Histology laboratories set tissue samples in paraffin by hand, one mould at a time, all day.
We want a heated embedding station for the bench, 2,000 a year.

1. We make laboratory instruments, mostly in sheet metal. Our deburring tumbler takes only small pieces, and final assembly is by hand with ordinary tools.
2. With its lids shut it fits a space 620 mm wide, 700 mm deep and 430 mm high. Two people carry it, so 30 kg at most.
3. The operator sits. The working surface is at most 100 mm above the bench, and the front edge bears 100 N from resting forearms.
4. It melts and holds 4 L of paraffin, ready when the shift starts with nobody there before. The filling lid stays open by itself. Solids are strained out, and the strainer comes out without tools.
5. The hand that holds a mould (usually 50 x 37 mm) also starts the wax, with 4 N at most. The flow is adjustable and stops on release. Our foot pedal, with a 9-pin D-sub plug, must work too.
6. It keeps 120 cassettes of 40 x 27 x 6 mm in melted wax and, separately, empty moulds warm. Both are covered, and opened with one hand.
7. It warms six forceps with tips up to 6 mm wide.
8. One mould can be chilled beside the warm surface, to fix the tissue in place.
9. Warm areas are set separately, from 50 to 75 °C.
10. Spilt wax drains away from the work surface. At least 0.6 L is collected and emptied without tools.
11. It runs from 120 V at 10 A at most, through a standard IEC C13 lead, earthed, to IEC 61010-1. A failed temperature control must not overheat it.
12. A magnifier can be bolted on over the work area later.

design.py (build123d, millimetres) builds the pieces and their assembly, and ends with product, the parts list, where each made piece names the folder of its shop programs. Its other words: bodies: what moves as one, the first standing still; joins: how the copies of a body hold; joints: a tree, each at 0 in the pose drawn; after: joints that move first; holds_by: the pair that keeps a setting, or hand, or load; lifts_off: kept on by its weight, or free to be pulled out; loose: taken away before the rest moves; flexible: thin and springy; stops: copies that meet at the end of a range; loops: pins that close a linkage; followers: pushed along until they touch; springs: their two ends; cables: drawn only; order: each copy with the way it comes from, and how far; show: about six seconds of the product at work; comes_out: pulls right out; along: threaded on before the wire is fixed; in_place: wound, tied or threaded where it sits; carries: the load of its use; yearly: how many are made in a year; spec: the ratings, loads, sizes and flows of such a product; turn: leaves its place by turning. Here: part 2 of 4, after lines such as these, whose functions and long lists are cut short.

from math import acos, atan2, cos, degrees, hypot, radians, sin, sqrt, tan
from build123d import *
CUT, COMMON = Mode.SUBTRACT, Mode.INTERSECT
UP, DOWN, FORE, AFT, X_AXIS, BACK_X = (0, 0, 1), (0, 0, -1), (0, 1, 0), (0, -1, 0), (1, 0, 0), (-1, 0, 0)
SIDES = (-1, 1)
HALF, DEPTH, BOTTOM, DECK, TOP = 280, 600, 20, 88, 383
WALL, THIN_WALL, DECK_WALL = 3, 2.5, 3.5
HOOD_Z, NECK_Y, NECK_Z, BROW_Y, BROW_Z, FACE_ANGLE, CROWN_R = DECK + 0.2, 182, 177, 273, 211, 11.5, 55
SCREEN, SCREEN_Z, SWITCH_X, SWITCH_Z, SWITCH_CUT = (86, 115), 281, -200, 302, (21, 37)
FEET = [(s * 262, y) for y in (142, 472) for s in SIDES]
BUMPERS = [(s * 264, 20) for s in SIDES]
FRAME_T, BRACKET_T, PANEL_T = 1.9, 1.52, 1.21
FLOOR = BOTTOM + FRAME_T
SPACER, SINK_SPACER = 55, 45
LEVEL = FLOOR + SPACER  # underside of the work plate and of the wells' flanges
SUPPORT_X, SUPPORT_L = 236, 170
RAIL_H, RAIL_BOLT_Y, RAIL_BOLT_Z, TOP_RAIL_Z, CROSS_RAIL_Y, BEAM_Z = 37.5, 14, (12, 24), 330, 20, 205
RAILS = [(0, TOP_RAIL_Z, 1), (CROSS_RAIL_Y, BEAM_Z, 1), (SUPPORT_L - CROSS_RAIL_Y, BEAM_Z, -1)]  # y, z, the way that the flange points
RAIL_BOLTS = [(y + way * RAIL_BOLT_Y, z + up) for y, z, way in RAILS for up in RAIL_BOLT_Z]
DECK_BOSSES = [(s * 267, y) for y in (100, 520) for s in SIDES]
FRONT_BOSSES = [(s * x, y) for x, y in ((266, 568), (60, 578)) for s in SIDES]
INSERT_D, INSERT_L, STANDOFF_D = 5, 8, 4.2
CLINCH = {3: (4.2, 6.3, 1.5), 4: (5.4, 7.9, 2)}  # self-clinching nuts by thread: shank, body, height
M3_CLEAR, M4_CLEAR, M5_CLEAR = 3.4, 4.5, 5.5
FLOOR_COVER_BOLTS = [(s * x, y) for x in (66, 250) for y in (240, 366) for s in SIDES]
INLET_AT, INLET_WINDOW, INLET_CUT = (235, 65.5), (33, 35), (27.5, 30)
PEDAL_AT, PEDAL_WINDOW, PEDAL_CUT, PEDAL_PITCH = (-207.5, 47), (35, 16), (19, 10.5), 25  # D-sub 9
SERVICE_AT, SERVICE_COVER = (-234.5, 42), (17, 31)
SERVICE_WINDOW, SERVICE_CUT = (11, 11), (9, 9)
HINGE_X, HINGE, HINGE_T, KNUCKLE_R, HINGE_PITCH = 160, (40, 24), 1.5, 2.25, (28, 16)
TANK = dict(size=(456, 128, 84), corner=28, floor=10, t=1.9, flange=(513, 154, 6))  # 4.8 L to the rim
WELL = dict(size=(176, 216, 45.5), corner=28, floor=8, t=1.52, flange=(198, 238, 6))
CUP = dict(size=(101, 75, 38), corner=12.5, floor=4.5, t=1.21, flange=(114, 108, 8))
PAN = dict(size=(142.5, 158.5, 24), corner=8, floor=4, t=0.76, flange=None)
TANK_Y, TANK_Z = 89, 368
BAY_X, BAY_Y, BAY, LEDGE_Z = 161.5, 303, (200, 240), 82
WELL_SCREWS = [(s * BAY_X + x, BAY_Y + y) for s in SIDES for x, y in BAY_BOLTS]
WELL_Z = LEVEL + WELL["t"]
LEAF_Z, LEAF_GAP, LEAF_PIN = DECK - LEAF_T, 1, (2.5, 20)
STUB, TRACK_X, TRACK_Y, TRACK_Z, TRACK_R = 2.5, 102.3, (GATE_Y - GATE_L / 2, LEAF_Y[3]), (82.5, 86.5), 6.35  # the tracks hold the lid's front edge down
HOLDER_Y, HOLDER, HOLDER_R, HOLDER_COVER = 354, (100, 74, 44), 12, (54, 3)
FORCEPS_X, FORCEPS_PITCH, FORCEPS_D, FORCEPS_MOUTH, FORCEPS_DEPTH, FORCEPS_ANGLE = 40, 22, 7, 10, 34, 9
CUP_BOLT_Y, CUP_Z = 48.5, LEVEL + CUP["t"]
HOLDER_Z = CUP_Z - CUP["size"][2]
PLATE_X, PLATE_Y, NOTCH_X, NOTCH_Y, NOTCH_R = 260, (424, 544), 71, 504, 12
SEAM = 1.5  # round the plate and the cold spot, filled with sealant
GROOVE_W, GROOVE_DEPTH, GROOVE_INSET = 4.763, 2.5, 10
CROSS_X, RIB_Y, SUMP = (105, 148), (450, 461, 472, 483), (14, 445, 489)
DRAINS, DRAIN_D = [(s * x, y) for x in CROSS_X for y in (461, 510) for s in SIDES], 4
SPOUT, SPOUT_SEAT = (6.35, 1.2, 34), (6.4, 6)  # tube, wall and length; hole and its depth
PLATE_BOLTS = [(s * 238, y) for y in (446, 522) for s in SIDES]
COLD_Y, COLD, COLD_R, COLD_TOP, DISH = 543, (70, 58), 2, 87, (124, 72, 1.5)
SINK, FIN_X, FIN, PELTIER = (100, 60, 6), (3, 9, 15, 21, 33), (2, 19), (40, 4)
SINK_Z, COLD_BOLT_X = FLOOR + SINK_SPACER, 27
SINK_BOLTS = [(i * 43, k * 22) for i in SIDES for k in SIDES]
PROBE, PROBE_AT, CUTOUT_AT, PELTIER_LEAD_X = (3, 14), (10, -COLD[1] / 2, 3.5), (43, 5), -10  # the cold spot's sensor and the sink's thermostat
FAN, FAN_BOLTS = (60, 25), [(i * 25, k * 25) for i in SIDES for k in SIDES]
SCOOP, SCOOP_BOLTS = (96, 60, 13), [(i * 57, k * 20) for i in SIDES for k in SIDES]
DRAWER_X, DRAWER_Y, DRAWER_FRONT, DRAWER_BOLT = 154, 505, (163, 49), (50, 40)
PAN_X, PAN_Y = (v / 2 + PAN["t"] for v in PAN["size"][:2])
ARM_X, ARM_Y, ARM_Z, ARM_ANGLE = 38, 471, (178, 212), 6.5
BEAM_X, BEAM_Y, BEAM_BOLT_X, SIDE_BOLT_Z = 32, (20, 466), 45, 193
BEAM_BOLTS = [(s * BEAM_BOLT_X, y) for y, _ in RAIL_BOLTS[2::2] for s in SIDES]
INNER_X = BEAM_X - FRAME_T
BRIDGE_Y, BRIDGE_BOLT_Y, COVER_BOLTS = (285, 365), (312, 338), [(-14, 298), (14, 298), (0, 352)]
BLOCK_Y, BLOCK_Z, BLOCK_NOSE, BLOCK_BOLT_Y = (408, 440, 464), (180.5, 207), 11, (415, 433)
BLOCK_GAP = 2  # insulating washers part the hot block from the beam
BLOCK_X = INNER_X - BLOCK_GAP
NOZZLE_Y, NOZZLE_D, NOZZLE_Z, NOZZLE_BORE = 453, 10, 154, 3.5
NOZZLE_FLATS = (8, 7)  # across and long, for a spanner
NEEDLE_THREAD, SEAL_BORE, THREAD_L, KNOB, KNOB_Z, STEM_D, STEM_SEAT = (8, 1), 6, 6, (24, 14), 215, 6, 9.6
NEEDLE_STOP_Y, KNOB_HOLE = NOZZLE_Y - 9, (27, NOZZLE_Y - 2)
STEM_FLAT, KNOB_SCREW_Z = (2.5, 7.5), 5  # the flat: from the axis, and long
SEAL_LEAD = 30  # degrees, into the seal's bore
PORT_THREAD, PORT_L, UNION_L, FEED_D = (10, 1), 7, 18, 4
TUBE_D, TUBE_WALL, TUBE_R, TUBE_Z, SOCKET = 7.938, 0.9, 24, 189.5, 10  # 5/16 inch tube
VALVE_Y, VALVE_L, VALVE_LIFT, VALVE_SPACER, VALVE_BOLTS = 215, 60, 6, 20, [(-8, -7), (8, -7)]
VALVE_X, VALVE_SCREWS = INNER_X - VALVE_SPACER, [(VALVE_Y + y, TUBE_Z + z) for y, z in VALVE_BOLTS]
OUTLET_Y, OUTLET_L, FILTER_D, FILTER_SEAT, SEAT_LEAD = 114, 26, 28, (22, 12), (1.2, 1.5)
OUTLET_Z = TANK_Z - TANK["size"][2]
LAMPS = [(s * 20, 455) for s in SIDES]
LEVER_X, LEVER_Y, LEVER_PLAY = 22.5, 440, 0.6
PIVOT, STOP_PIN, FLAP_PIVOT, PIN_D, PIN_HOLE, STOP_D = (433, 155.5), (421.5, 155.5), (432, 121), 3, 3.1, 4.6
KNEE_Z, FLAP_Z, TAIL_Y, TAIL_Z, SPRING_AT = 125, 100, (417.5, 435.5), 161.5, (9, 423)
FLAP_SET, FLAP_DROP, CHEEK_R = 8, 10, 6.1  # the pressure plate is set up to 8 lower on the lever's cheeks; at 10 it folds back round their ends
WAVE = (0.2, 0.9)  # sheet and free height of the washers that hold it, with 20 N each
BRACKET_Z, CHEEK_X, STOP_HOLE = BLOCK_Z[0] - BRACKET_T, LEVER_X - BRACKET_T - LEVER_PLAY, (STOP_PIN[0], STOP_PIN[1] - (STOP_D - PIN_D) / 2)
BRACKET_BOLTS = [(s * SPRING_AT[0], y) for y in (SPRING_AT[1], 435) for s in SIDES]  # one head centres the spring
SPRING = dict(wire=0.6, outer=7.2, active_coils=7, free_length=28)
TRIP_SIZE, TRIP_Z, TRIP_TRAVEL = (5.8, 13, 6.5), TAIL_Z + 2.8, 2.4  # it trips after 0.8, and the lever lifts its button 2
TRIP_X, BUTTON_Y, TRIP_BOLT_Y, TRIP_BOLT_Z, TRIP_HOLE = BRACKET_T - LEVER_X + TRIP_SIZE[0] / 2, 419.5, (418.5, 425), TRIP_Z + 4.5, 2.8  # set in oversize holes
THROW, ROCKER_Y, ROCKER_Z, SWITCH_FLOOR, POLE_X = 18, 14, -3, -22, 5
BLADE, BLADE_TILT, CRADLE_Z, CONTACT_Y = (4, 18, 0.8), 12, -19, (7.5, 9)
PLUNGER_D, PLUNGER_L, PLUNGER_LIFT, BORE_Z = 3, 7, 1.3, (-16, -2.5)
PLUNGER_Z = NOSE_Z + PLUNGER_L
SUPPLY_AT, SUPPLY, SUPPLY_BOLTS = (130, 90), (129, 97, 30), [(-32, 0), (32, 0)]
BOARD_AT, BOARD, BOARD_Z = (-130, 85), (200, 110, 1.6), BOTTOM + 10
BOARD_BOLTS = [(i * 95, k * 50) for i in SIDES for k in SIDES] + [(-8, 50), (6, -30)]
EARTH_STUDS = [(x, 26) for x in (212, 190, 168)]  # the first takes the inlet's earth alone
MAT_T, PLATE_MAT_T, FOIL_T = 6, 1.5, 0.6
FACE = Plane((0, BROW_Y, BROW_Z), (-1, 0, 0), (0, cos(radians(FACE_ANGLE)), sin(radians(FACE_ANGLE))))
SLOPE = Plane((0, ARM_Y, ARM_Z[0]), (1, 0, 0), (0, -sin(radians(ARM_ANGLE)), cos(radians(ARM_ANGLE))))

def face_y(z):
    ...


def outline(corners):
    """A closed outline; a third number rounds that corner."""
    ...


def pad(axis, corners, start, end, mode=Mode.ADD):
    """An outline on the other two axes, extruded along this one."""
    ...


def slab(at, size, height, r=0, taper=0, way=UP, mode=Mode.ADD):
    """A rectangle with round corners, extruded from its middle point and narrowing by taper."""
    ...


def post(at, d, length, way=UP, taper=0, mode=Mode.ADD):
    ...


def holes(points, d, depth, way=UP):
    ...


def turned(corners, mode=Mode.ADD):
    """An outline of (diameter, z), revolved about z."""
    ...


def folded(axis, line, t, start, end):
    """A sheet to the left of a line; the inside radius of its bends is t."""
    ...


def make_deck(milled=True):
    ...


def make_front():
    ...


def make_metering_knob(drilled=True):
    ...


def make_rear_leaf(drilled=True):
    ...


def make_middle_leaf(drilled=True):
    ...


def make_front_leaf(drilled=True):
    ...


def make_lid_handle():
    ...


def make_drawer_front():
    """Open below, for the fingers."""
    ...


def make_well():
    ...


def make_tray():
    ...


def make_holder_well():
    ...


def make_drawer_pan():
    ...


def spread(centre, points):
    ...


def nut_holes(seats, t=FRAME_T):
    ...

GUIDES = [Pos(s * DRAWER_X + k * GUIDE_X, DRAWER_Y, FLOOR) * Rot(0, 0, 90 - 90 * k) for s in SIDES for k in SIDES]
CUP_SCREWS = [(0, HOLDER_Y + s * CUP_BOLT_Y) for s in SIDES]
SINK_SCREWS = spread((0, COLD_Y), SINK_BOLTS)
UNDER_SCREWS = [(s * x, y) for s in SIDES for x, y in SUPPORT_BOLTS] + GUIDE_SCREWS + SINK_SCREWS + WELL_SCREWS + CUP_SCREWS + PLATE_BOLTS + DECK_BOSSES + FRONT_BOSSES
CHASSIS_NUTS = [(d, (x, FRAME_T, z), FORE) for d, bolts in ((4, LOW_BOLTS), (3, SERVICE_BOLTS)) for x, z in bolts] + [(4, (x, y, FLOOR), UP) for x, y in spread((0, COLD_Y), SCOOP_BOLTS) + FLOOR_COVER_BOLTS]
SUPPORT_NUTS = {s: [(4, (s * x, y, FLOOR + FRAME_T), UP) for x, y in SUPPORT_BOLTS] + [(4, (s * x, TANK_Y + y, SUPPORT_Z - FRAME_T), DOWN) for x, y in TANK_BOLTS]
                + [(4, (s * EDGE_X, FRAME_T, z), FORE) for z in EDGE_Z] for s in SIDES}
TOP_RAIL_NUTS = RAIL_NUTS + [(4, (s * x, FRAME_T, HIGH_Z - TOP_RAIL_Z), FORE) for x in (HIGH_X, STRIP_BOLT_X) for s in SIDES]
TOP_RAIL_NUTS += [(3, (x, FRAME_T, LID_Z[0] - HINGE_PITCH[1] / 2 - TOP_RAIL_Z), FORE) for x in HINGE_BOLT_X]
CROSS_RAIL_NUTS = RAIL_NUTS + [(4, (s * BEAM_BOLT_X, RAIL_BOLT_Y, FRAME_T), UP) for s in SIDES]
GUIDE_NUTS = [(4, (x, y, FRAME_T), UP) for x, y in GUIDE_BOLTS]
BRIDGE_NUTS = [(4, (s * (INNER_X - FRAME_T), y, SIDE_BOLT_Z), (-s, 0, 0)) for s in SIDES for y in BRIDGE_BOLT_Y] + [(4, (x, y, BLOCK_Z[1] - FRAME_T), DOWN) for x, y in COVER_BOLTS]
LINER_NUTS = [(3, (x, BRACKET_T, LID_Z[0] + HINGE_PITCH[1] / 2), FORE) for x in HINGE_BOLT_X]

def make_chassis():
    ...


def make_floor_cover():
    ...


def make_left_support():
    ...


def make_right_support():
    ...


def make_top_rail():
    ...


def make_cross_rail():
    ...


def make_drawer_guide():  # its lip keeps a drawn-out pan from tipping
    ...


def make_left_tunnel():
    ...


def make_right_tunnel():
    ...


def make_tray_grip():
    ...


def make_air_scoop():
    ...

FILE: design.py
def make_arm_beam():  # the channel that carries the dispenser; its web is the arm's underside
    with BuildPart() as channel:
        folded("y", [(-BEAM_X, 90), (-BEAM_X, 0), (BEAM_X, 0), (BEAM_X, 90)], FRAME_T, BEAM_Y[0] - ARM_Y, BEAM_Y[1] - ARM_Y)
        slab((0, 429.5 - ARM_Y, 0), (2 * LEVER_X + 2, 32), FRAME_T, 1, mode=CUT)
        holes([(0, NOZZLE_Y + 0.3 - ARM_Y)], NOZZLE_D + 2, FRAME_T)
        holes([(x, y - ARM_Y) for x, y in LAMPS], 8, FRAME_T)
    with BuildPart() as part:
        add(SLOPE.location * channel.part)
        split(bisect_by=Plane.XY.offset(BEAM_Z - 5), keep=Keep.BOTTOM)
        for s in SIDES:
            folded("y", [(s * 53, BEAM_Z), (s * INNER_X, BEAM_Z), (s * INNER_X, BEAM_Z - 9)][::s], FRAME_T, CROSS_RAIL_Y, SUPPORT_L - CROSS_RAIL_Y)
        holes([(x, y, BEAM_Z) for x, y in BEAM_BOLTS], M4_CLEAR, FRAME_T, DOWN)
        holes([(-BEAM_X, y, SIDE_BOLT_Z) for y in BRIDGE_BOLT_Y + BLOCK_BOLT_Y], M4_CLEAR, 2 * BEAM_X, (1, 0, 0))
        holes([(INNER_X, *p) for p in VALVE_SCREWS], M4_CLEAR, FRAME_T, X_AXIS)
    return part.part


def make_bridge():  # takes the arm cover, or the magnifier
    with BuildPart() as part:
        folded("y", [(INNER_X, SIDE_BOLT_Z - 7), (INNER_X, BLOCK_Z[1]), (-INNER_X, BLOCK_Z[1]), (-INNER_X, SIDE_BOLT_Z - 7)], FRAME_T, *BRIDGE_Y)
        nut_holes(BRIDGE_NUTS)
    return part.part


def cheeks(corners, x):
    for s in SIDES:
        pad("x", corners, s * x, s * (x - BRACKET_T))


def cross_holes(places, d):
    holes([(-LEVER_X, y, z) for y, z in places], d, 2 * LEVER_X, (1, 0, 0))


def make_lever_bracket():
    x, y, top, low = LEVER_X, LEVER_Y + 3, BLOCK_Z[0], PIVOT[1] - 4.5
    with BuildPart() as part:
        folded("y", [(x, low), (x, top), (-x, top), (-x, low)], BRACKET_T, 415, y - 3.5)
        folded("x", [(y, low), (y, top), (y - 9, top)], BRACKET_T, 4 - x, x - 4)
        cross_holes([PIVOT, STOP_PIN], PIN_HOLE)
        holes([(-x, b, TRIP_BOLT_Z) for b in TRIP_BOLT_Y], TRIP_HOLE, BRACKET_T, (1, 0, 0))
        holes([(*p, top) for p in BRACKET_BOLTS], M3_CLEAR, BRACKET_T, DOWN)
    return part.part


def make_lever():
    """The stop pin passes through an oversize hole, whose edges end the stroke both ways. The cheeks' front edges take the push on the pressure plate."""
    x, y, top = CHEEK_X, LEVER_Y, TAIL_Z - BRACKET_T - 0.5
    rear, front, end = FLAP_PIVOT[0] - CHEEK_R, FLAP_PIVOT[0] + CHEEK_R, FLAP_PIVOT[1] - FLAP_DROP
    with BuildPart() as part:
        folded("z", [(x, y - 5), (x, y), (-x, y), (-x, y - 5)], BRACKET_T, KNEE_Z, top - 7)
        cheeks([(front, end), (front, KNEE_Z - 1.5), (y - 3.5, KNEE_Z - 1.5), (y - 3.5, top), (416.5, top, 2), (416.5, 148, 2), (rear, 138, 4), (rear, end)], x)
        for s in SIDES:
            post((s * x, FLAP_PIVOT[0], end), 2 * CHEEK_R, BRACKET_T, (-s, 0, 0))
        folded("x", [(y, top - 9), (y, TAIL_Z), (y - 9, TAIL_Z)], BRACKET_T, 4 - x, x - 4)
        slab((0, sum(TAIL_Y) / 2, TAIL_Z), (2 * x - 1, TAIL_Y[1] - TAIL_Y[0]), BRACKET_T, 1, way=DOWN)
        with BuildSketch(Plane.YZ), Locations((FLAP_PIVOT[0], end + FLAP_DROP / 2)):
            SlotCenterToCenter(FLAP_DROP, PIN_D + 0.2, rotation=90)
        extrude(amount=x, both=True, mode=CUT)
        cross_holes([PIVOT], PIN_HOLE)
        cross_holes([STOP_HOLE], STOP_D)
        holes([(*SPRING_AT, TAIL_Z)], STANDOFF_D, BRACKET_T, DOWN)
    return part.part


def make_pressure_plate():
    x, y = LEVER_X, LEVER_Y
    with BuildPart() as part:
        folded("z", [(x, y - 4), (x, y), (-x, y), (-x, y - 4)], BRACKET_T, FLAP_Z, KNEE_Z)
        cheeks([(y - 3.5, FLAP_Z), (y - 3.5, KNEE_Z), (427.5, KNEE_Z, 3), (427.5, KNEE_Z - 8, 4), (y - 7.5, FLAP_Z)], x)
        cross_holes([FLAP_PIVOT], PIN_HOLE)
    return part.part


def make_cooler_collar():  # foam, which keeps damp air off the cold faces
    with BuildPart() as part:
        slab((0, 0, 0), COLD, PELTIER[1], COLD_R)
        slab((0, 0, 0), (PELTIER[0] + 0.5,) * 2, PELTIER[1], mode=CUT)
        slab((PELTIER_LEAD_X, -COLD[1] / 2, 0), (5, 20), PELTIER[1], mode=CUT)
        holes([(s * COLD_BOLT_X, 0) for s in SIDES], 4, PELTIER[1])
    return part.part


def make_holder_cover():
    with BuildPart() as part:
        slab((0, 0, 0), (HOLDER_COVER[0] - 0.4, HOLDER[1]), HOLDER_COVER[1], 1)
        holes([(0, 0)], 6.6, HOLDER_COVER[1])
    return part.part


# Machined pieces


def plate_outline(inset=0):
    x, (y0, y1) = PLATE_X - inset, PLATE_Y
    r = 5 if inset > 0 else 1
    half = [(x, y0 + inset, r), (x, y1 - inset, r), (NOTCH_X + inset, y1 - inset, r), (NOTCH_X + inset, NOTCH_Y - inset, NOTCH_R + inset)]
    return outline(half + [(-a, *rest) for a, *rest in half[::-1]])


GROOVES = [((s * x, PLATE_Y[0] + GROOVE_INSET), (s * x, PLATE_Y[1] - GROOVE_INSET)) for x in CROSS_X for s in SIDES]
GROOVES += [((-x, y), (x, y)) for x, y in zip((CROSS_X[0],) * 3 + CROSS_X[1:], RIB_Y)]
TAP_DEPTH = 7


def make_work_plate():
    with BuildPart() as part:
        extrude(Plane.XY.offset(LEVEL) * plate_outline(), DECK - LEVEL)
        with BuildSketch(Plane.XY.offset(DECK)):
            add(offset(plate_outline(GROOVE_INSET), GROOVE_W / 2, mode=Mode.PRIVATE))
            add(offset(plate_outline(GROOVE_INSET), -GROOVE_W / 2, mode=Mode.PRIVATE), mode=CUT)
            for a, b in GROOVES:
                SlotCenterPoint((Vector(a) + b) / 2, b, GROOVE_W)
            with Locations((0, (SUMP[1] + SUMP[2]) / 2)):
                RectangleRounded(SUMP[0], SUMP[2] - SUMP[1], GROOVE_W / 2)
        extrude(amount=-GROOVE_DEPTH, mode=CUT)
        holes([(x, y, LEVEL) for x, y in DRAINS], DRAIN_D, DECK - LEVEL)
        holes([(x, y, LEVEL) for x, y in DRAINS], *SPOUT_SEAT)
        blind([(x, y, LEVEL) for x, y in PLATE_BOLTS], 4, 0.7, TAP_DEPTH)
    return part.part


def make_drain_spout():  # drips clear of the plate's heater
    with BuildPart() as part:
        post((0, 0, 0), SPOUT[0], SPOUT[2])
        holes([(0, 0)], SPOUT[0] - 2 * SPOUT[1], SPOUT[2])
    return part.part


def blind(points, d, pitch, depth, way=UP):
    """Blind tapped holes, drilled two pitches deeper."""
    holes(points, d, depth, way)
    holes(points, d - pitch, depth + 2 * pitch, way)


def make_cold_spot():
    with BuildPart() as part:
        slab((0, 0, 0), COLD, COLD_TOP - LEVEL, COLD_R)
        blind([(s * COLD_BOLT_X, 0, 0) for s in SIDES], 3, 0.5, TAP_DEPTH)
        holes([PROBE_AT], PROBE[0] + 0.1, PROBE[1], FORE)
    return part.part


def sink_section():
    half = [(x + k * FIN[0] / 2, z) for x in FIN_X for k, z in ((-1, 0), (-1, -FIN[1]), (1, -FIN[1]), (1, 0))] + [(SINK[0] / 2, 0), (SINK[0] / 2, SINK[2])]
    return half + [(-x, z) for x, z in half[::-1]]


def make_heat_sink():
    with BuildPart() as part:
        pad("y", sink_section(), -SINK[1] / 2, SINK[1] / 2)
        holes(SINK_BOLTS, M4_CLEAR, SINK[2])
        holes([(s * COLD_BOLT_X, 0) for s in SIDES], M3_CLEAR, SINK[2])
        holes([CUTOUT_AT], 3, SINK[2])
    return part.part


FORCEPS = [((s * FORCEPS_X, k * FORCEPS_PITCH, HOLDER[2]), (-s * sin(radians(FORCEPS_ANGLE)), 0, -cos(radians(FORCEPS_ANGLE)))) for s in SIDES for k in (-1, 0, 1)]
HOLDER_CHAMFER, HOLDER_THREAD_L = CUP["floor"], 11


def make_forceps_holder():
    with BuildPart() as part:
        slab((0, 0, 0), HOLDER[:2], HOLDER[2], HOLDER_R)
        chamfer(part.edges().group_by(Axis.Z)[0], HOLDER_CHAMFER)
        slab((0, 0, HOLDER[2]), (HOLDER_COVER[0], HOLDER[1]), HOLDER_COVER[1], way=DOWN, mode=CUT)
        blind([(0, 0, HOLDER[2] - HOLDER_COVER[1])], 6, 1, HOLDER_THREAD_L, DOWN)
        for at, way in FORCEPS:
            holes([Vector(at) - Vector(way) * 2], FORCEPS_D, FORCEPS_DEPTH + 2, way)
            post(Vector(at) - Vector(way) * 2, FORCEPS_MOUTH + 4, 4, way, 45, CUT)
    return part.part


def block_outline():
    half = [(BLOCK_X, BLOCK_Y[0], 1), (BLOCK_X, BLOCK_Y[1], 1), (BLOCK_NOSE, BLOCK_Y[1], 7), (BLOCK_NOSE, BLOCK_Y[2], 4)]
    return outline(half + [(-a, *rest) for a, *rest in half[::-1]])


NOZZLE_TAP, NEEDLE_TAP, PORT_TAP, SCREW_TAP, SIDE_TAP = 7.3, 7, 8, 7.5, 9.5


def make_outlet_block():
    low, high = BLOCK_Z
    with BuildPart() as part:
        extrude(Plane.XY.offset(low) * block_outline(), high - low)
        holes([(0, NOZZLE_Y, low)], SEAL_BORE, high - low)
        for z, depth, way, cone in ((low, NOZZLE_TAP, UP, 59), (high, NEEDLE_TAP, DOWN, SEAL_LEAD)):
            blind([(0, NOZZLE_Y, z)], *NEEDLE_THREAD, depth, way)
            post((0, NOZZLE_Y, z + way[2] * (depth + 2)), 7, 1, way, cone, CUT)
        blind([(0, NEEDLE_STOP_Y, high)], 4, 0.7, SCREW_TAP, DOWN)
        blind([(0, BLOCK_Y[0], TUBE_Z)], *PORT_THREAD, PORT_TAP, FORE)
        holes([(0, BLOCK_Y[0], TUBE_Z)], FEED_D, NOZZLE_Y - BLOCK_Y[0], FORE)
        blind([(*p, low) for p in BRACKET_BOLTS], 3, 0.5, SCREW_TAP)
        for s in SIDES:
            blind([(s * BLOCK_X, y, SIDE_BOLT_Z) for y in BLOCK_BOLT_Y], 4, 0.7, SIDE_TAP, (-s, 0, 0))
    return part.part


# Turned pieces: outside profiles as (diameter, z)
NOZZLE_L = BLOCK_Z[0] - NOZZLE_Z
NOZZLE = [(6.6, THREAD_L), (8, THREAD_L - 0.7), (8, 0), (NOZZLE_D, 0), (NOZZLE_D, 2.5 - NOZZLE_L), (5, -NOZZLE_L)]
NOZZLE_RELIEF = (6.6, 0, 2)  # diameter, from, to
NEEDLE = [(1.5, -21.7), (4, -18.7), (4, -15.6), (5.9, -15.1), (5.9, -6), (8, -5), (8, 1), (12, 1), (12, 3), (STEM_D - 0.05, 3), (STEM_D - 0.05, 17), (5, 17.5)]
NEEDLE_GROOVE, NEEDLE_RELIEF = (3.6, -13.4, -11.4), (6.6, -1, 1)
OUTLET = [(FILTER_D, 0), (FILTER_D, -TANK["t"]), (34, -TANK["t"]), (34, -5), (FILTER_D, -5), (FILTER_D, -15), (18, -20), (18, -OUTLET_L)]
FILTER = [(20, -10.5), (21.8, -9), (21.8, 0), (FILTER_D, 0), (FILTER_D, 9.5), (FILTER_D - 1, 10)]
FILTER_GROOVE, FILTER_BORE, MESH_SEAT, WINDOW = (18.8, -7, -4.35), 13, (16, -3), (5, 3.5)
MESH_T, CLIP_GROOVE = 1.5, (16.8, 1.1)  # DIN 472 16
FILTER_BOLT_Y, FILTER_HANDLE = 11, (-18, 14.5, 65)  # the handle's rear, front and top


def spindle(profile, *grooves):
    turned([(0, profile[0][1]), *profile, (0, profile[-1][1])])
    for d, a, b in grooves:
        turned([(d, a), (40, a), (40, b), (d, b)], CUT)


def make_nozzle():  # screwed in with thread sealant
    with BuildPart() as part:
        spindle(NOZZLE, NOZZLE_RELIEF)
        holes([(0, 0, THREAD_L)], NOZZLE_BORE, THREAD_L + NOZZLE_L, DOWN)
        for s in SIDES:
            slab((0, s * (NOZZLE_FLATS[0] / 2 + 1), -NOZZLE_L), (NOZZLE_D, 2), NOZZLE_FLATS[1], mode=CUT)
    return part.part


def make_needle():  # its cone throttles the nozzle; its collar meets the block 0.2 before the cone would seat
    with BuildPart() as part:
        spindle(NEEDLE, NEEDLE_GROOVE, NEEDLE_RELIEF)
        slab((0, -STEM_FLAT[0] - 1, NEEDLE[-1][1]), (STEM_D, 2), STEM_FLAT[1], way=DOWN, mode=CUT)
    return part.part


def make_tank_outlet():
    with BuildPart() as part:
        spindle(OUTLET)
        holes([(0, 0, 0)], *FILTER_SEAT, DOWN)
        turned([(0, 0), (FILTER_SEAT[0] + SEAT_LEAD[0], 0), (FILTER_SEAT[0], -SEAT_LEAD[1]), (0, -SEAT_LEAD[1])], CUT)
        holes([(0, 0, -OUTLET_L)], PORT_THREAD[0], OUTLET_L - FILTER_SEAT[1])
    return part.part


def make_filter():
    with BuildPart() as part:
        spindle(FILTER, FILTER_GROOVE)
        holes([(0, 0, -11)], FILTER_BORE, 22)
        holes([(0, 0, MESH_SEAT[1])], MESH_SEAT[0], 14)
        holes([(0, 0, MESH_SEAT[1] + MESH_T)], *CLIP_GROOVE)
        holes([(-20, 0, WINDOW[1])], WINDOW[0], 40, (1, 0, 0))
        blind([(0, s * FILTER_BOLT_Y, FILTER[-1][1]) for s in SIDES], 3, 0.5, 6, DOWN)
    return part.part


def make_filter_handle():  # carries a knob clear of the wax
    low, (rear, front, top) = FILTER[-1][1], FILTER_HANDLE
    with BuildPart() as part:
        folded("x", [(9, top), (rear, top), (rear, low), (front, low)], BRACKET_T, -11, 11)
        holes([(0, 0, low)], FILTER_BORE + 2, BRACKET_T)
        holes([(0, s * FILTER_BOLT_Y, low) for s in SIDES], M3_CLEAR, BRACKET_T)
        holes([(0, 0, top)], 6.6, BRACKET_T, DOWN)
        holes([(0, -FILTER_BOLT_Y, top)], 5, BRACKET_T, DOWN)  # for the hexagon key
    return part.part


DROP = OUTLET_Z - OUTLET_L - UNION_L + SOCKET - TUBE_Z
RUN = VALVE_Y - VALVE_L / 2 + SOCKET - OUTLET_Y
FEED_Y = (VALVE_Y + VALVE_L / 2 - SOCKET, BLOCK_Y[0] - UNION_L + SOCKET)


def make_drop_tube():
    with BuildPart() as part:
        with BuildLine():
            FilletPolyline((0, 0, DROP), (0, 0, 0), (0, RUN, 0), radius=TUBE_R)
        with BuildSketch(Plane.XY.offset(DROP)):
            Circle(TUBE_D / 2)
            Circle(TUBE_D / 2 - TUBE_WALL, mode=CUT)
        sweep()
    return part.part


def make_feed_tube():
    with BuildPart() as part:
        post((0, 0, 0), TUBE_D, FEED_Y[1] - FEED_Y[0], FORE)
        holes([(0, 0, 0)], TUBE_D - 2 * TUBE_WALL, FEED_Y[1] - FEED_Y[0], FORE)
    return part.part


SPRING_L = BRACKET_Z - TAIL_Z


def make_lever_spring():
    with BuildPart() as part:
        post((0, 0, 0), SPRING["outer"], SPRING_L)
        holes([(0, 0, 0)], SPRING["outer"] - 2 * SPRING["wire"], SPRING_L)
    return part.part


def make_controller():
    with BuildPart() as part:
        slab((0, 0, 0), BOARD[:2], BOARD[2])
        holes(BOARD_BOLTS, 3.2, BOARD[2])
    return part.part


# Bought parts


def round_part(profile):
    with BuildPart() as part:
        turned(profile)
    return part.part


def hexagon(af, start, end, mode=Mode.ADD):
    with BuildSketch(Plane.XY.offset(start)) as sketch:
        RegularPolygon(af / 2, 6, major_radius=False)
    extrude(sketch.sketch, end - start, mode=mode)


HEADS = {  # outline of the head, and the width of its socket
    ("button", 4): ([(7.6, 0), (7.6, 0.4), (6.4, 1.3), (3.4, 2.2)], 2.5), ("button", 5): ([(9.5, 0), (9.5, 0.5), (8, 1.6), (4.2, 2.75)], 3),
    ("button", 3): ([(5.7, 0), (5.7, 0.3), (4.8, 1), (2.6, 1.65)], 2), ("cap", 3): ([(5.5, 0), (5.5, 3, 0.3)], 2.5), ("cap", 2): ([(3.8, 0), (3.8, 2, 0.2)], 1.5),
    ("pan", 2.9): ([(5.5, 0), (5.5, 2.4, 1)], 1.8), ("pan", 3.5): ([(6.6, 0), (6.6, 2.9, 1.2)], 2), ("pan", 4.8): ([(9.1, 0), (9.1, 4, 1.7)], 3),
    ("collar", 4): ([(10.5, 0), (10.5, 0.9, 0.4), (8, 0.9), (8, 3.1, 2)], 2.5), ("sunk", 4): ([(4, -2.48), (8.96, 0)], 2.5),
}


def screw(kind, d, length):
    head, socket = HEADS[kind, d]
    with BuildPart() as part:
        turned([(0, -length), (d, -length), *[(d, 0)] * (kind != "sunk"), *head, (0, head[-1][1])])
        hexagon(socket, head[-1][1] - 1.3, head[-1][1], CUT)
    return part.part


def ring(bore, d, height):
    return round_part([(bore, 0), (d, 0), (d, height), (bore, height)])


def pin(d, length):
    return round_part([(0, 0), (d, 0), (d, length), (0, length)])


def o_ring(bore, cord):
    with BuildPart() as part:
        Torus((bore + cord) / 2, cord / 2)
    return part.part


def nut(d=4, af=7, height=3.2):
    with BuildPart() as part:
        hexagon(af, 0, height)
        holes([(0, 0, 0)], d, height)
    return part.part


def clinch_nut(d):
    shank, body, height = CLINCH[d]
    return round_part([(d, -0.9), (shank, -0.9), (shank, 0), (body, 0), (body, height), (d, height)])


def circlip():
    with BuildPart() as part:
        post((0, 0, 0), CLIP_GROOVE[0], 1)
        holes([(0, 0.3)], 13.6, 1)
        slab((0, 7, 0), (3, 4), 1, mode=CUT)
    return part.part


def clevis_pin():
    """Its head bears at z = 0."""
    with BuildPart() as part:
        spindle([(5, -1), (5, 0), (PIN_D, 0), (PIN_D, 2 * LEVER_X + 2.5)], (2.3, 2 * LEVER_X + 0.2, 2 * LEVER_X + 0.85))
    return part.part


def e_clip():
    with BuildPart() as part:
        add(ring(2.3, 6, 0.6))
        slab((2, 0, 0), (4, 2), 0.6, mode=CUT)
    return part.part


def wave_washer():
    """One bow, drawn at its free height about z = 0."""
    t, rise = WAVE[0], WAVE[1] - WAVE[0]
    r = (3.5**2 + rise**2) / (2 * rise)
    centre = (-4, 0, WAVE[1] / 2 - t - r)
    with BuildPart() as part:
        post(centre, 2 * (r + t), 8, X_AXIS)
        post(centre, 2 * r, 8, X_AXIS, mode=CUT)
        turned([(3.2, -1), (7, -1), (7, 1), (3.2, 1)], COMMON)
    return part.part

def set_screw():
    with BuildPart() as part:
        turned([(0, -8), (2.3, -8), (3, -7.65), (3, 0), (0, 0)])
        hexagon(1.5, -2, 0, CUT)
    return part.part


def spacer(length, stud):
    """A stud points down from z = 0."""
    with BuildPart() as part:
        hexagon(8, 0, length)
        post((0, 0, 0), 4, 6, DOWN) if stud else holes([(0, 0, 0)], 4, 10)
        holes([(0, 0, length)], 4, 10, DOWN)
    return part.part


def union():
    with BuildPart() as part:
        hexagon(14, 0, UNION_L)
        post((0, 0, 0), PORT_THREAD[0], PORT_L, DOWN)
        holes([(0, 0, UNION_L)], TUBE_D, SOCKET, DOWN)
        holes([(0, 0, -PORT_L)], TUBE_D - 2 * TUBE_WALL, PORT_L + UNION_L)
    return part.part


def mesh_disc():
    with BuildPart() as part:
        post((0, 0, 0), MESH_SEAT[0] + 0.09, MESH_T)
        holes([p.position for p in HexLocations(1.1, 7, 7) if p.position.length < 5.6], 1.8, MESH_T)
    return part.part


def valve_body():
    with BuildPart() as part:
        post((0, -VALVE_L / 2, 0), 16, VALVE_L, FORE)
        slab((0, 0, -11), (2 * VALVE_X, 26), 24, 1)
        holes([(VALVE_X, *p) for p in VALVE_BOLTS], 4, 7.5, BACK_X)
        post((0, 0, 13), 30, 34)
        holes([(0, -VALVE_L / 2, 0)], FEED_D, VALVE_L, FORE)
        for s in SIDES:
            holes([(0, s * VALVE_L / 2, 0)], TUBE_D, SOCKET, (0, -s, 0))
        holes([(0, 0, -3.5)], 8, 30 + VALVE_LIFT)
    return part.part


def hinge_leaf(side):
    """side: 1 for the lid's leaf, -1 for the fixed one. The origin is on the axis."""
    with BuildPart() as part:
        slab((0, KNUCKLE_R, side * (HINGE[1] / 4 + 1.25)), (HINGE[0], HINGE[1] / 2 - 2.5), HINGE_T, 0.5, way=AFT)
        for x0, x1 in [(-11, 11)] if side > 0 else [(-20, -11.1), (11.1, 20)]:
            post((x0, 0, 0), 2 * KNUCKLE_R, x1 - x0, (1, 0, 0))
            pad("x", [(KNUCKLE_R - HINGE_T, 0), (KNUCKLE_R, 0), (KNUCKLE_R, side * 3), (KNUCKLE_R - HINGE_T, side * 3)], x0, x1)
        post((-20, 0, 0), 2.5, 40, (1, 0, 0), mode=CUT if side > 0 else Mode.ADD)
        holes([(s * HINGE_PITCH[0] / 2, KNUCKLE_R, side * HINGE_PITCH[1] / 2) for s in SIDES], 3.2, HINGE_T, AFT)
    return part.part


def heater(size, openings=(), d=0, t=MAT_T):
    """A mat, hanging from z = 0."""
    with BuildPart() as part:
        slab((0, 0, 0), size, t, 8, way=DOWN)
        if openings:
            holes(openings, d, t, DOWN)
    return part.part


def tube_heater():
    """Taped under both tubes, with a wide part stuck under the valve."""
    y, z, r, low, t = OUTLET_Y - TUBE_D / 2, TUBE_Z - TUBE_D / 2, TUBE_R + TUBE_D / 2, TUBE_Z - 11, FOIL_T
    top = OUTLET_Z - OUTLET_L - UNION_L - 2
    run = [(VALVE_Y - 45, z), (VALVE_Y - 33, low), (VALVE_Y + 33, low), (VALVE_Y + 45, z), (BLOCK_Y[0] - UNION_L - 2, z)]
    with BuildPart() as part:
        pad("x", [(y, top), (y, z, r), *run, *[(a, b - t) for a, b in run[::-1]], (y - t, z - t, r + t), (y - t, top)], -3, 3)
        slab((0, VALVE_Y, low), (18, 24), t, 2, way=DOWN)
    return part.part


def thermostat():
    """In a TO-220 case, with the origin in its screw hole."""
    with BuildPart() as part:
        slab((0, -4.5, 0), (10, 15), 1.3)
        slab((0, -7.5, 0), (10, 9), 4.5)
        holes([(0, 0)], 3.6, 1.3)
    return part.part


def plate_seal(*housing):
    """The bead round the work plate; it runs on between deck and front, and across the bays at their ledges."""
    rear, front = PLATE_Y
    with BuildPart() as part:
        extrude(Plane.XY.offset(DECK) * (plate_outline(-2) - plate_outline()), -9)
        slab((0, rear + 103, LEVEL), (2 * HALF, 200), DECK - 3.5 - LEVEL, mode=CUT)
        for s in SIDES:
            slab((s * (PLATE_X + 9), front + 1, DECK), (16, 2), 3.5, way=DOWN)
            slab((s * BAY_X, rear - 2, LEDGE_Z), (2 * TRACK_X + 1, 4), DECK - LEDGE_Z, mode=CUT)
        add(housing, mode=CUT)
    return part.part


def cold_seal():
    with BuildPart() as part:
        slab((0, 0, LEVEL), (COLD[0] + 2 * SEAM, COLD[1] + 2 * SEAM), DECK - DISH[2] - LEVEL, COLD_R + SEAM, 1)
        slab((0, 0, LEVEL), COLD, DECK - LEVEL, COLD_R, mode=CUT)
        split(bisect_by=Plane.XY.offset(DECK - DISH[2] - WALL))
    return part.part


def block(size, r=0):
    with BuildPart() as part:
        slab((0, 0, 0), size[:2], size[2], r)
    return part.part


def power_supply():
    with BuildPart() as part:
        slab((0, 0, 0), SUPPLY[:2], SUPPLY[2])
        slab((0, 7 - SUPPLY[1] / 2, 14), (70, 14), 16, mode=CUT)  # terminal strip
        holes(SUPPLY_BOLTS, 3, 6)
    return part.part


def fan():
    with BuildPart() as part:
        slab((0, 0, 0), (FAN[0], FAN[0]), FAN[1], 4)
        holes([(0, 0)], FAN[0] - 3, FAN[1])
        holes(FAN_BOLTS, 4.3, FAN[1])
        post((0, 0, 2), 26, FAN[1] - 2)
        with Locations((0, 0, FAN[1] - 1)), PolarLocations(20, 4):
            Box(18, 3, 2)
    return part.part


def screen():
    """Its glass lies flush in the hood's window, at z = 0; its frame is bonded behind the wall."""
    wall = WALL * cos(radians(FACE_ANGLE))
    with BuildPart() as part:
        slab((0, 0, 0), SCREEN, wall, 2, way=DOWN)
        slab((0, 0, -wall), (SCREEN[0] + 12, SCREEN[1] + 7), 7, 1, way=DOWN)
    return part.part


def switch_body():
    """Two ledges stop the rocker. Cradles, contacts and the blades' rests are one with the body"""
    ledge = ROCKER_Z * cos(radians(THROW)) - ROCKER_Y * sin(radians(THROW))
    contact = [(y, SWITCH_FLOOR) for y in CONTACT_Y] + [(y, CRADLE_Z - y * tan(radians(BLADE_TILT))) for y in CONTACT_Y[::-1]]
    with BuildPart() as part:
        slab((0, 0, 0), (25, 48), 2, 1)
        slab((0, 0, 0), (SWITCH_CUT[0], SWITCH_CUT[1] - 1), 24, way=DOWN)
        for s in SIDES:
            pad("y", [(s * 10, -WALL - 0.1), (s * 11.2, -WALL - 0.1), (s * 10, -9)], -5, 5)  # barbs
        pad("x", [(-15.5, 2), (-15.5, ROCKER_Z), (-11, ROCKER_Z), (-11, SWITCH_FLOOR), (11, SWITCH_FLOOR), (11, ledge), (15.5, ledge), (15.5, 2)], -8.2, 8.2, CUT)
        post((-9, 0, 0), 3, 18, (1, 0, 0))
        for s in SIDES:
            edges = [s * POLE_X + k * BLADE[0] / 2 for k in SIDES]
            pad("x", [(-1, SWITCH_FLOOR), (1, SWITCH_FLOOR), (0, CRADLE_Z)], *edges)
            for k, x in zip(SIDES, edges):
                pad("x", [(k * y, z) for y, z in contact], *edges)
                slab((x, 0, SWITCH_FLOOR), (1.2, 0.8), CRADLE_Z - SWITCH_FLOOR + 1.5 * BLADE[2])  # the cradle's ears stand in the blade's notches
    return part.part


def rocker():
    stem, length = Plane(Rot(THROW / 2, 0, 0)).offset(BORE_Z[0]), BORE_Z[1] - BORE_Z[0]
    with BuildPart() as part:
        pad("x", [(-ROCKER_Y, ROCKER_Z), (ROCKER_Y, ROCKER_Z), (ROCKER_Y, 7.5, 0.5), (0, 3.5), (-ROCKER_Y, 2.5)], -8, 8)
        slab(stem.origin, (16, 5.5), length, way=stem.z_dir)
        holes([stem.origin + (s * POLE_X, 0, 0) for s in SIDES], PLUNGER_D + 0.2, length, stem.z_dir)
        holes([(-8, 0, 0)], 3.1, 16, (1, 0, 0))
    return part.part


def rocker_plunger():
    """The origin is the centre of its round nose."""
    with BuildPart() as part:
        post((0, 0, 0), PLUNGER_D, PLUNGER_L)
        Sphere(PLUNGER_D / 2)
    return part.part


def contact_blade():
    with BuildPart() as part:
        slab((0, 0, 0), BLADE[:2], BLADE[2])
        for s in SIDES:
            slab((s * BLADE[0] / 2, 0, 0), (1.4, 1.3), BLADE[2], mode=CUT)
    return part.part


def inlet():
    """IEC 60320 C14 with a drawer for two fuses; z points out of the panel."""
    with BuildPart() as part:
        slab((0, 0, 0), (31, 33), 2, 1.5)
        slab((0, 0, 0), (INLET_CUT[0] - 0.2, INLET_CUT[1] - 0.2), 28, 1, way=DOWN)
        for s in SIDES:
            pad("y", [(s * 13, -FRAME_T), (s * 14.3, -FRAME_T), (s * 13, -9)], -5, 5)  # barbs
        pad("z", [(-12, -2.5, 2), (12, -2.5, 2), (12, 8.5), (7, 13.5), (-7, 13.5), (-12, 8.5)], -15, 2, CUT)
        for x, y, length in ((-7, 3.5, 12), (7, 3.5, 12), (0, 7.5, 15)):
            slab((x, y, -15), (2, 4), length)
        slab((0, -9.5, 2), (25, 10), 1, 0.5, way=DOWN, mode=CUT)
        slab((0, -10, 1), (24, 8), 1.5, 0.5)
    return part.part


def pedal_socket():
    with BuildPart() as part:
        slab((0, 0, -FRAME_T), (31, 12.5), 5, 1, way=DOWN)
        slab((0, 0, -FRAME_T), (16.3, 7.9), 6 + FRAME_T, 2.5)
        holes([(s * PEDAL_PITCH / 2, 0, -FRAME_T) for s in SIDES], 2.85, 5, DOWN)
    return part.part


def service_socket():
    with BuildPart() as part:
        slab((0, 0, 0), (SERVICE_WINDOW[0] - 0.5, SERVICE_WINDOW[1] - 0.5), 1, 1)
        slab((0, 0, 0), (SERVICE_CUT[0] - 0.2, SERVICE_CUT[1] - 0.2), 16, 1, way=DOWN)
        for s in SIDES:
            pad("y", [(s * 4, -FRAME_T), (s * 5, -FRAME_T), (s * 4, -7)], -2, 2)  # barbs
        holes([(0, 0, 1)], 3.6, 15, DOWN)
    return part.part


def jack_screw():
    with BuildPart() as part:
        hexagon(4.75, 0, 4.8)
        post((0, 0, 0), 2.85, 6, DOWN)
        holes([(0, 0, 4.8)], 2.3, 4, DOWN)
    return part.part


def dust_cap():
    with BuildPart() as part:
        slab((0, 0, 0), (33, 9), 6, 3)
        slab((0, 0, 0), (22, 13), 7.5, 1.5)
        slab((0, 0, 0), (16.22, 7.82), 6, 2.46, mode=CUT)
        holes([(s * PEDAL_PITCH / 2, 0) for s in SIDES], 6, 5)
    return part.part


def microswitch():
    with BuildPart() as part:
        slab((TRIP_X, sum(TRIP_BOLT_Y) / 2, TRIP_Z), TRIP_SIZE[:2], TRIP_SIZE[2])
        holes([(BRACKET_T - LEVER_X, y, TRIP_BOLT_Z) for y in TRIP_BOLT_Y], 2.1, TRIP_SIZE[0], X_AXIS)
        holes([(TRIP_X, BUTTON_Y, TRIP_Z)], 2.1, TRIP_TRAVEL + 0.8)
    return part.part


NUT_PLATE_X = TRIP_X + TRIP_SIZE[0] / 2


def nut_plate():
    with BuildPart() as part:
        slab((NUT_PLATE_X + 1, sum(TRIP_BOLT_Y) / 2, TRIP_BOLT_Z - 2.5), (2, 12), 5)
        holes([(NUT_PLATE_X, y, TRIP_BOLT_Z) for y in TRIP_BOLT_Y], 2, 2, X_AXIS)
    return part.part


def at(point, way=UP):
    """A place whose z points along way."""
    return Plane(point, z_dir=way).location


def on_face(x, z):
    return Plane((x, face_y(z), z), FACE.x_dir, FACE.z_dir).location


def on_rear(x, z, out=0):
    return Plane((x, -out, z), (1, 0, 0), AFT).location


LAMP_PLACES = [SLOPE.location * Pos(x, y - ARM_Y) for x, y in LAMPS]
POLES = [on_face(SWITCH_X, SWITCH_Z) * Pos(s * POLE_X, 0) for s in SIDES]
CRADLES = [pole * Pos(0, 0, CRADLE_Z) for pole in POLES]
PLUNGER_TOPS, BORE_FLOORS = ([pole * Rot(THROW / 2, 0, 0) * Pos(0, 0, z) for pole in POLES] for z in (PLUNGER_Z, BORE_Z[1]))
HOLDER_TOP = HOLDER_Z + HOLDER[2]
PLATE_MAT_Y = 468
CROSS_RAILS = [Pos(0, y, z) * Rot(0, 0, 90 - 90 * way) for y, z, way in RAILS[1:]]
SHEETS = {"Lid liner-1": (Location(), LINER_NUTS), "Chassis-1": (Location(), CHASSIS_NUTS), "Bridge-1": (Location(), BRIDGE_NUTS),
          "Left support-1": (Location(), SUPPORT_NUTS[1]), "Right support-1": (Location(), SUPPORT_NUTS[-1]), "Top rail-1": (Pos(0, 0, TOP_RAIL_Z), TOP_RAIL_NUTS),
          **{f"Cross rail-{n}": (place, CROSS_RAIL_NUTS) for n, place in enumerate(CROSS_RAILS, 1)}, **{f"Drawer guide-{n}": (place, GUIDE_NUTS) for n, place in enumerate(GUIDES, 1)}}
NUTS = {d: [(sheet, place * at(point, way)) for sheet, (place, seats) in SHEETS.items() for size, point, way in seats if size == d] for d in CLINCH}
STUDS = {  # the heated pans, the plate and the rear panel each have an earth stud
    "Tank-1": at((208, TANK_Y, OUTLET_Z - TANK["t"]), DOWN), "Work plate-1": at((50, 430, LEVEL), DOWN),
    **{f"Well-{n}": at((s * 200, BAY_Y - WELL["size"][1] / 2 - WELL["t"], 58), AFT) for n, s in enumerate(SIDES, 1)},
    "Holder well-1": at((25, HOLDER_Y - CUP["size"][1] / 2 - CUP["t"], 58), AFT), "Rear panel-1": at((200, 0, 260), FORE),
}
EARTHS = [Pos(x, y, FLOOR) for x, y in EARTH_STUDS] + [place * Pos(0, 0, 0.8) for place in STUDS.values()]
PINS = [Plane((-LEVER_X, *p), UP, X_AXIS).location for p in (PIVOT, STOP_PIN, FLAP_PIVOT)]
DRAWER_SCREWS = [at((s * DRAWER_X + k * DRAWER_BOLT[0], DRAWER_Y + PAN_Y - PAN["t"], DRAWER_BOLT[1]), AFT) for s in SIDES for k in SIDES]

if __name__ == "__main__":
    m4x8, m4x12, m3x6, cap6 = screw("button", 4, 8), screw("button", 4, 12), screw("button", 3, 6), screw("cap", 3, 6)
    collar, sunk, small_tapping, small_nut, frame_nut = screw("collar", 4, 8), screw("sunk", 4, 12), screw("pan", 2.9, 9.5), clinch_nut(3), clinch_nut(4)
    stud_spacer, long_spacer, short_spacer = spacer(SPACER, True), spacer(SPACER, False), spacer(SINK_SPACER, False)
    deck, front, grip, spout, washer = make_deck(), make_front(), make_tray_grip(), make_drain_spout(), ring(3.2, 7, 0.5)
    leaf_pin = pin(*LEAF_PIN) + pin(LEAF_PIN[0] + 0.09, 8)
    weld_stud = round_part([(0, 0), (5.5, 0), (5.5, 0.8), (4, 0.8), (4, 10), (0, 10)])
    cross_rail, guide, well, tray = make_cross_rail(), make_drawer_guide(), make_well(), make_tray()
    leaves, handle, pan, drawer_front = (make_rear_leaf(), make_middle_leaf(), make_front_leaf()), make_lid_handle(), make_drawer_pan(), make_drawer_front()
    foot = round_part([(0, -BOTTOM), (24, -BOTTOM, 1), (24, -12, 1), (15, -11), (15, 0), (5, 0), (5, -10), (0, -10)])
    bumper = round_part([(0, -15), (19, -15, 2), (21, 0), (5, 0), (5, -10), (0, -10)])
    lamp = round_part([(0, -1.5), (10, -1.5), (10, 0), (8, 0), (8, FRAME_T), (9, FRAME_T), (7, 12), (0, 12)])
    lifting_knob = round_part([(0, -12), (6, -12), (6, 0), (10, 0), (10, 13), (24, 14, 1), (24, 20, 2.5), (12, 22, 20), (0, 22)])
    stop_screw = round_part([(0, -6), (4, -6), (4, 0), (5.5, 0), (5.5, 4), (8.5, 4), (8.5, 6.4, 0.5), (0, 6.4)])
    assembly = Compound(children=[
        Location() * make_chassis(),  # Chassis-1
        *[Pos(x, y, BOTTOM) * foot for x, y in FEET],  # Foot
        *[Pos(x, y, BOTTOM) * bumper for x, y in BUMPERS],  # Rear bumper
        *[Pos(x, y, FLOOR) * screw("button", 5, 10) for x, y in FEET + BUMPERS],  # Foot screw
        *[Pos(x, y, BOTTOM) * pin(4, 12) for x, y in EARTH_STUDS],  # Earth stud
        *[place * weld_stud for place in list(STUDS.values())[:-1]],  # Weld stud
        STUDS["Rear panel-1"] * weld_stud,  # Panel stud-1
        *[place * ring(4.3, 8, 0.5) for place in EARTHS],  # Earth washer
        *[place * Pos(0, 0, 0.5) * nut() for place in EARTHS],  # Earth nut
        *[place * small_nut for _, place in NUTS[3]],  # Clinch nut
        *[place * frame_nut for _, place in NUTS[4]],  # Frame nut
        *[Pos(x, y, BOTTOM) * ring(3, STANDOFF_D, BOARD_Z - BOTTOM) for x, y in spread(BOARD_AT, BOARD_BOLTS)],  # Standoff
        Pos(*BOARD_AT, BOARD_Z) * make_controller(),  # Controller-1
        *[Pos(x, y, BOARD_Z + BOARD[2]) * m3x6 for x, y in spread(BOARD_AT, BOARD_BOLTS)],  # Board screw
        Pos(*SUPPLY_AT, FLOOR) * power_supply(),  # Power supply-1
        *[at((x, y, BOTTOM), DOWN) * m3x6 for x, y in spread(SUPPLY_AT, SUPPLY_BOLTS)],  # Supply screw
        on_rear(*INLET_AT) * inlet(),  # Mains inlet-1
        on_rear(*PEDAL_AT) * pedal_socket(),  # Pedal socket-1
        *[on_rear(PEDAL_AT[0] + s * PEDAL_PITCH / 2, PEDAL_AT[1]) * jack_screw() for s in SIDES],  # Jack screw
        on_rear(*PEDAL_AT) * dust_cap(),  # Dust cap-1
        on_rear(*SERVICE_AT) * service_socket(),  # Service socket-1
        *[place * guide for place in GUIDES],  # Drawer guide
        Location() * make_left_tunnel(),  # Left tunnel-1
        Location() * make_right_tunnel(),  # Right tunnel-1
        *[at((x, y, BOTTOM), DOWN) * m4x8 for x, y in UNDER_SCREWS],  # Floor screw
        Pos(0, 0, BOTTOM - PANEL_T) * make_floor_cover(),  # Floor cover-1
        *[at((x, y, BOTTOM - PANEL_T), DOWN) * m4x8 for x, y in FLOOR_COVER_BOLTS],  # Cover screw
        Pos(0, COLD_Y, FLOOR) * fan(),  # Fan-1
        *[at((x, COLD_Y + y, BOTTOM), DOWN) * screw("pan", 4.8, 13) for x, y in FAN_BOLTS],  # Fan screw
        Pos(0, COLD_Y, BOTTOM) * make_air_scoop(),  # Air scoop-1
        *[at((x, COLD_Y + y, BOTTOM - PANEL_T), DOWN) * m4x8 for x, y in SCOOP_BOLTS],  # Scoop screw
        *[Pos(x, y, FLOOR) * short_spacer for x, y in SINK_SCREWS],  # Sink spacer
        Pos(0, COLD_Y, SINK_Z) * make_heat_sink(),  # Heat sink-1
        Pos(0, COLD_Y, SINK_Z + SINK[2]) * block((PELTIER[0], *PELTIER)),  # Peltier module-1
        Pos(0, COLD_Y, SINK_Z + SINK[2]) * make_cooler_collar(),  # Cooler collar-1
        Pos(0, COLD_Y, SINK_Z + SINK[2]) * Pos(CUTOUT_AT) * thermostat(),  # Sink thermostat-1
        Pos(0, COLD_Y, SINK_Z + SINK[2] + 1.3) * Pos(CUTOUT_AT) * m3x6,  # Thermostat screw-1
        Pos(0, COLD_Y, LEVEL) * make_cold_spot(),  # Cold spot-1
        Pos(0, COLD_Y, LEVEL) * at(PROBE_AT, FORE) * pin(*PROBE),  # Cold spot sensor-1
        *[at((s * COLD_BOLT_X, COLD_Y, SINK_Z), DOWN) * screw("cap", 3, 16) for s in SIDES],  # Cold spot screw
        *[Pos(x, y, SINK_Z + SINK[2]) * m4x12 for x, y in SINK_SCREWS],  # Sink screw
        *[Pos(x, y, FLOOR) * long_spacer for x, y in WELL_SCREWS + CUP_SCREWS],  # Well spacer
        *[at((x, y, LEVEL), DOWN) * stud_spacer for x, y in PLATE_BOLTS],  # Plate spacer
        *[Pos(s * BAY_X, BAY_Y, WELL_Z) * well for s in SIDES],  # Well
        *[Pos(s * BAY_X, BAY_Y, LEVEL - WELL["size"][2]) * heater((140, 180)) for s in SIDES],  # Well heater
        Pos(0, HOLDER_Y, CUP_Z) * make_holder_well(),  # Holder well-1
        Pos(0, HOLDER_Y, LEVEL - CUP["size"][2]) * heater((84, 58)),  # Holder heater-1
        *[Pos(x, y, CUP_Z) * m4x8 for x, y in CUP_SCREWS],  # Holder well screw
        Location() * make_work_plate(),  # Work plate-1
        Pos(0, PLATE_MAT_Y, LEVEL) * heater((450, 62), [(x, y - PLATE_MAT_Y) for x, y in DRAINS], 16, PLATE_MAT_T),  # Plate heater-1
        *[Pos(x, y, LEVEL + SPOUT_SEAT[1] - SPOUT[2]) * spout for x, y in DRAINS],  # Drain spout
        Location() * deck,  # Deck-1
        *[at((x, y, LEVEL), DOWN) * ring(4, INSERT_D, -INSERT_L) for x, y in DECK_BOSSES + FRONT_BOSSES],  # Insert
        *[Pos(x, y, LEVEL) * Rot(180, 0, 90) * stud_spacer for x, y in DECK_BOSSES + FRONT_BOSSES],  # Housing spacer
        *[Pos(x, y, LEDGE_Z) * sunk for x, y in WELL_SCREWS],  # Well screw
        Location() * front,  # Front-1
        Location() * plate_seal(deck, front),  # Plate seal-1
        Pos(0, COLD_Y, 0) * cold_seal(),  # Cold spot seal-1
        Location() * make_left_support(),  # Left support-1
        Location() * make_right_support(),  # Right support-1
        Pos(0, 0, TOP_RAIL_Z) * make_top_rail(),  # Top rail-1
        *[place * cross_rail for place in CROSS_RAILS],  # Cross rail
        *[at((s * (SUPPORT_X + FRAME_T), y, z), (s, 0, 0)) * m4x8 for s in SIDES for y, z in RAIL_BOLTS],  # Rail screw
        Location() * make_arm_beam(),  # Arm beam-1
        *[at((x, y, BEAM_Z - FRAME_T), DOWN) * m4x8 for x, y in BEAM_BOLTS],  # Beam screw
        Location() * make_bridge(),  # Bridge-1
        Location() * make_outlet_block(),  # Outlet block-1
        *[at((s * BEAM_X, y, SIDE_BOLT_Z), (s, 0, 0)) * m4x8 for s in SIDES for y in BRIDGE_BOLT_Y],  # Arm screw
        *[at((s * BLOCK_X, y, SIDE_BOLT_Z), (s, 0, 0)) * ring(4.3, 9, BLOCK_GAP) for s in SIDES for y in BLOCK_BOLT_Y],  # Block washer
        *[at((s * BEAM_X, y, SIDE_BOLT_Z), (s, 0, 0)) * m4x12 for s in SIDES for y in BLOCK_BOLT_Y],  # Block screw
        *[place * lamp for place in LAMP_PLACES],  # Work lamp
        Pos(0, NOZZLE_Y, BLOCK_Z[0]) * make_nozzle(),  # Nozzle-1
        Pos(0, NOZZLE_Y, BLOCK_Z[1]) * make_needle(),  # Needle-1
        Pos(0, NOZZLE_Y, BLOCK_Z[1] + sum(NEEDLE_GROOVE[1:]) / 2) * o_ring(3.5, 1.5),  # Needle seal-1
        Pos(0, NEEDLE_STOP_Y, BLOCK_Z[1]) * stop_screw,  # Needle stop-1
        Pos(0, NOZZLE_Y, KNOB_Z) * make_metering_knob(),  # Metering knob-1
        at((0, NOZZLE_Y - STEM_FLAT[0] - 8, KNOB_Z + KNOB_SCREW_Z), AFT) * set_screw(),  # Knob screw-1
        *[place * union() for place in (at((0, BLOCK_Y[0], TUBE_Z), AFT), at((0, OUTLET_Y, OUTLET_Z - OUTLET_L), DOWN))],  # Union
        Pos(0, FEED_Y[0], TUBE_Z) * make_feed_tube(),  # Feed tube-1
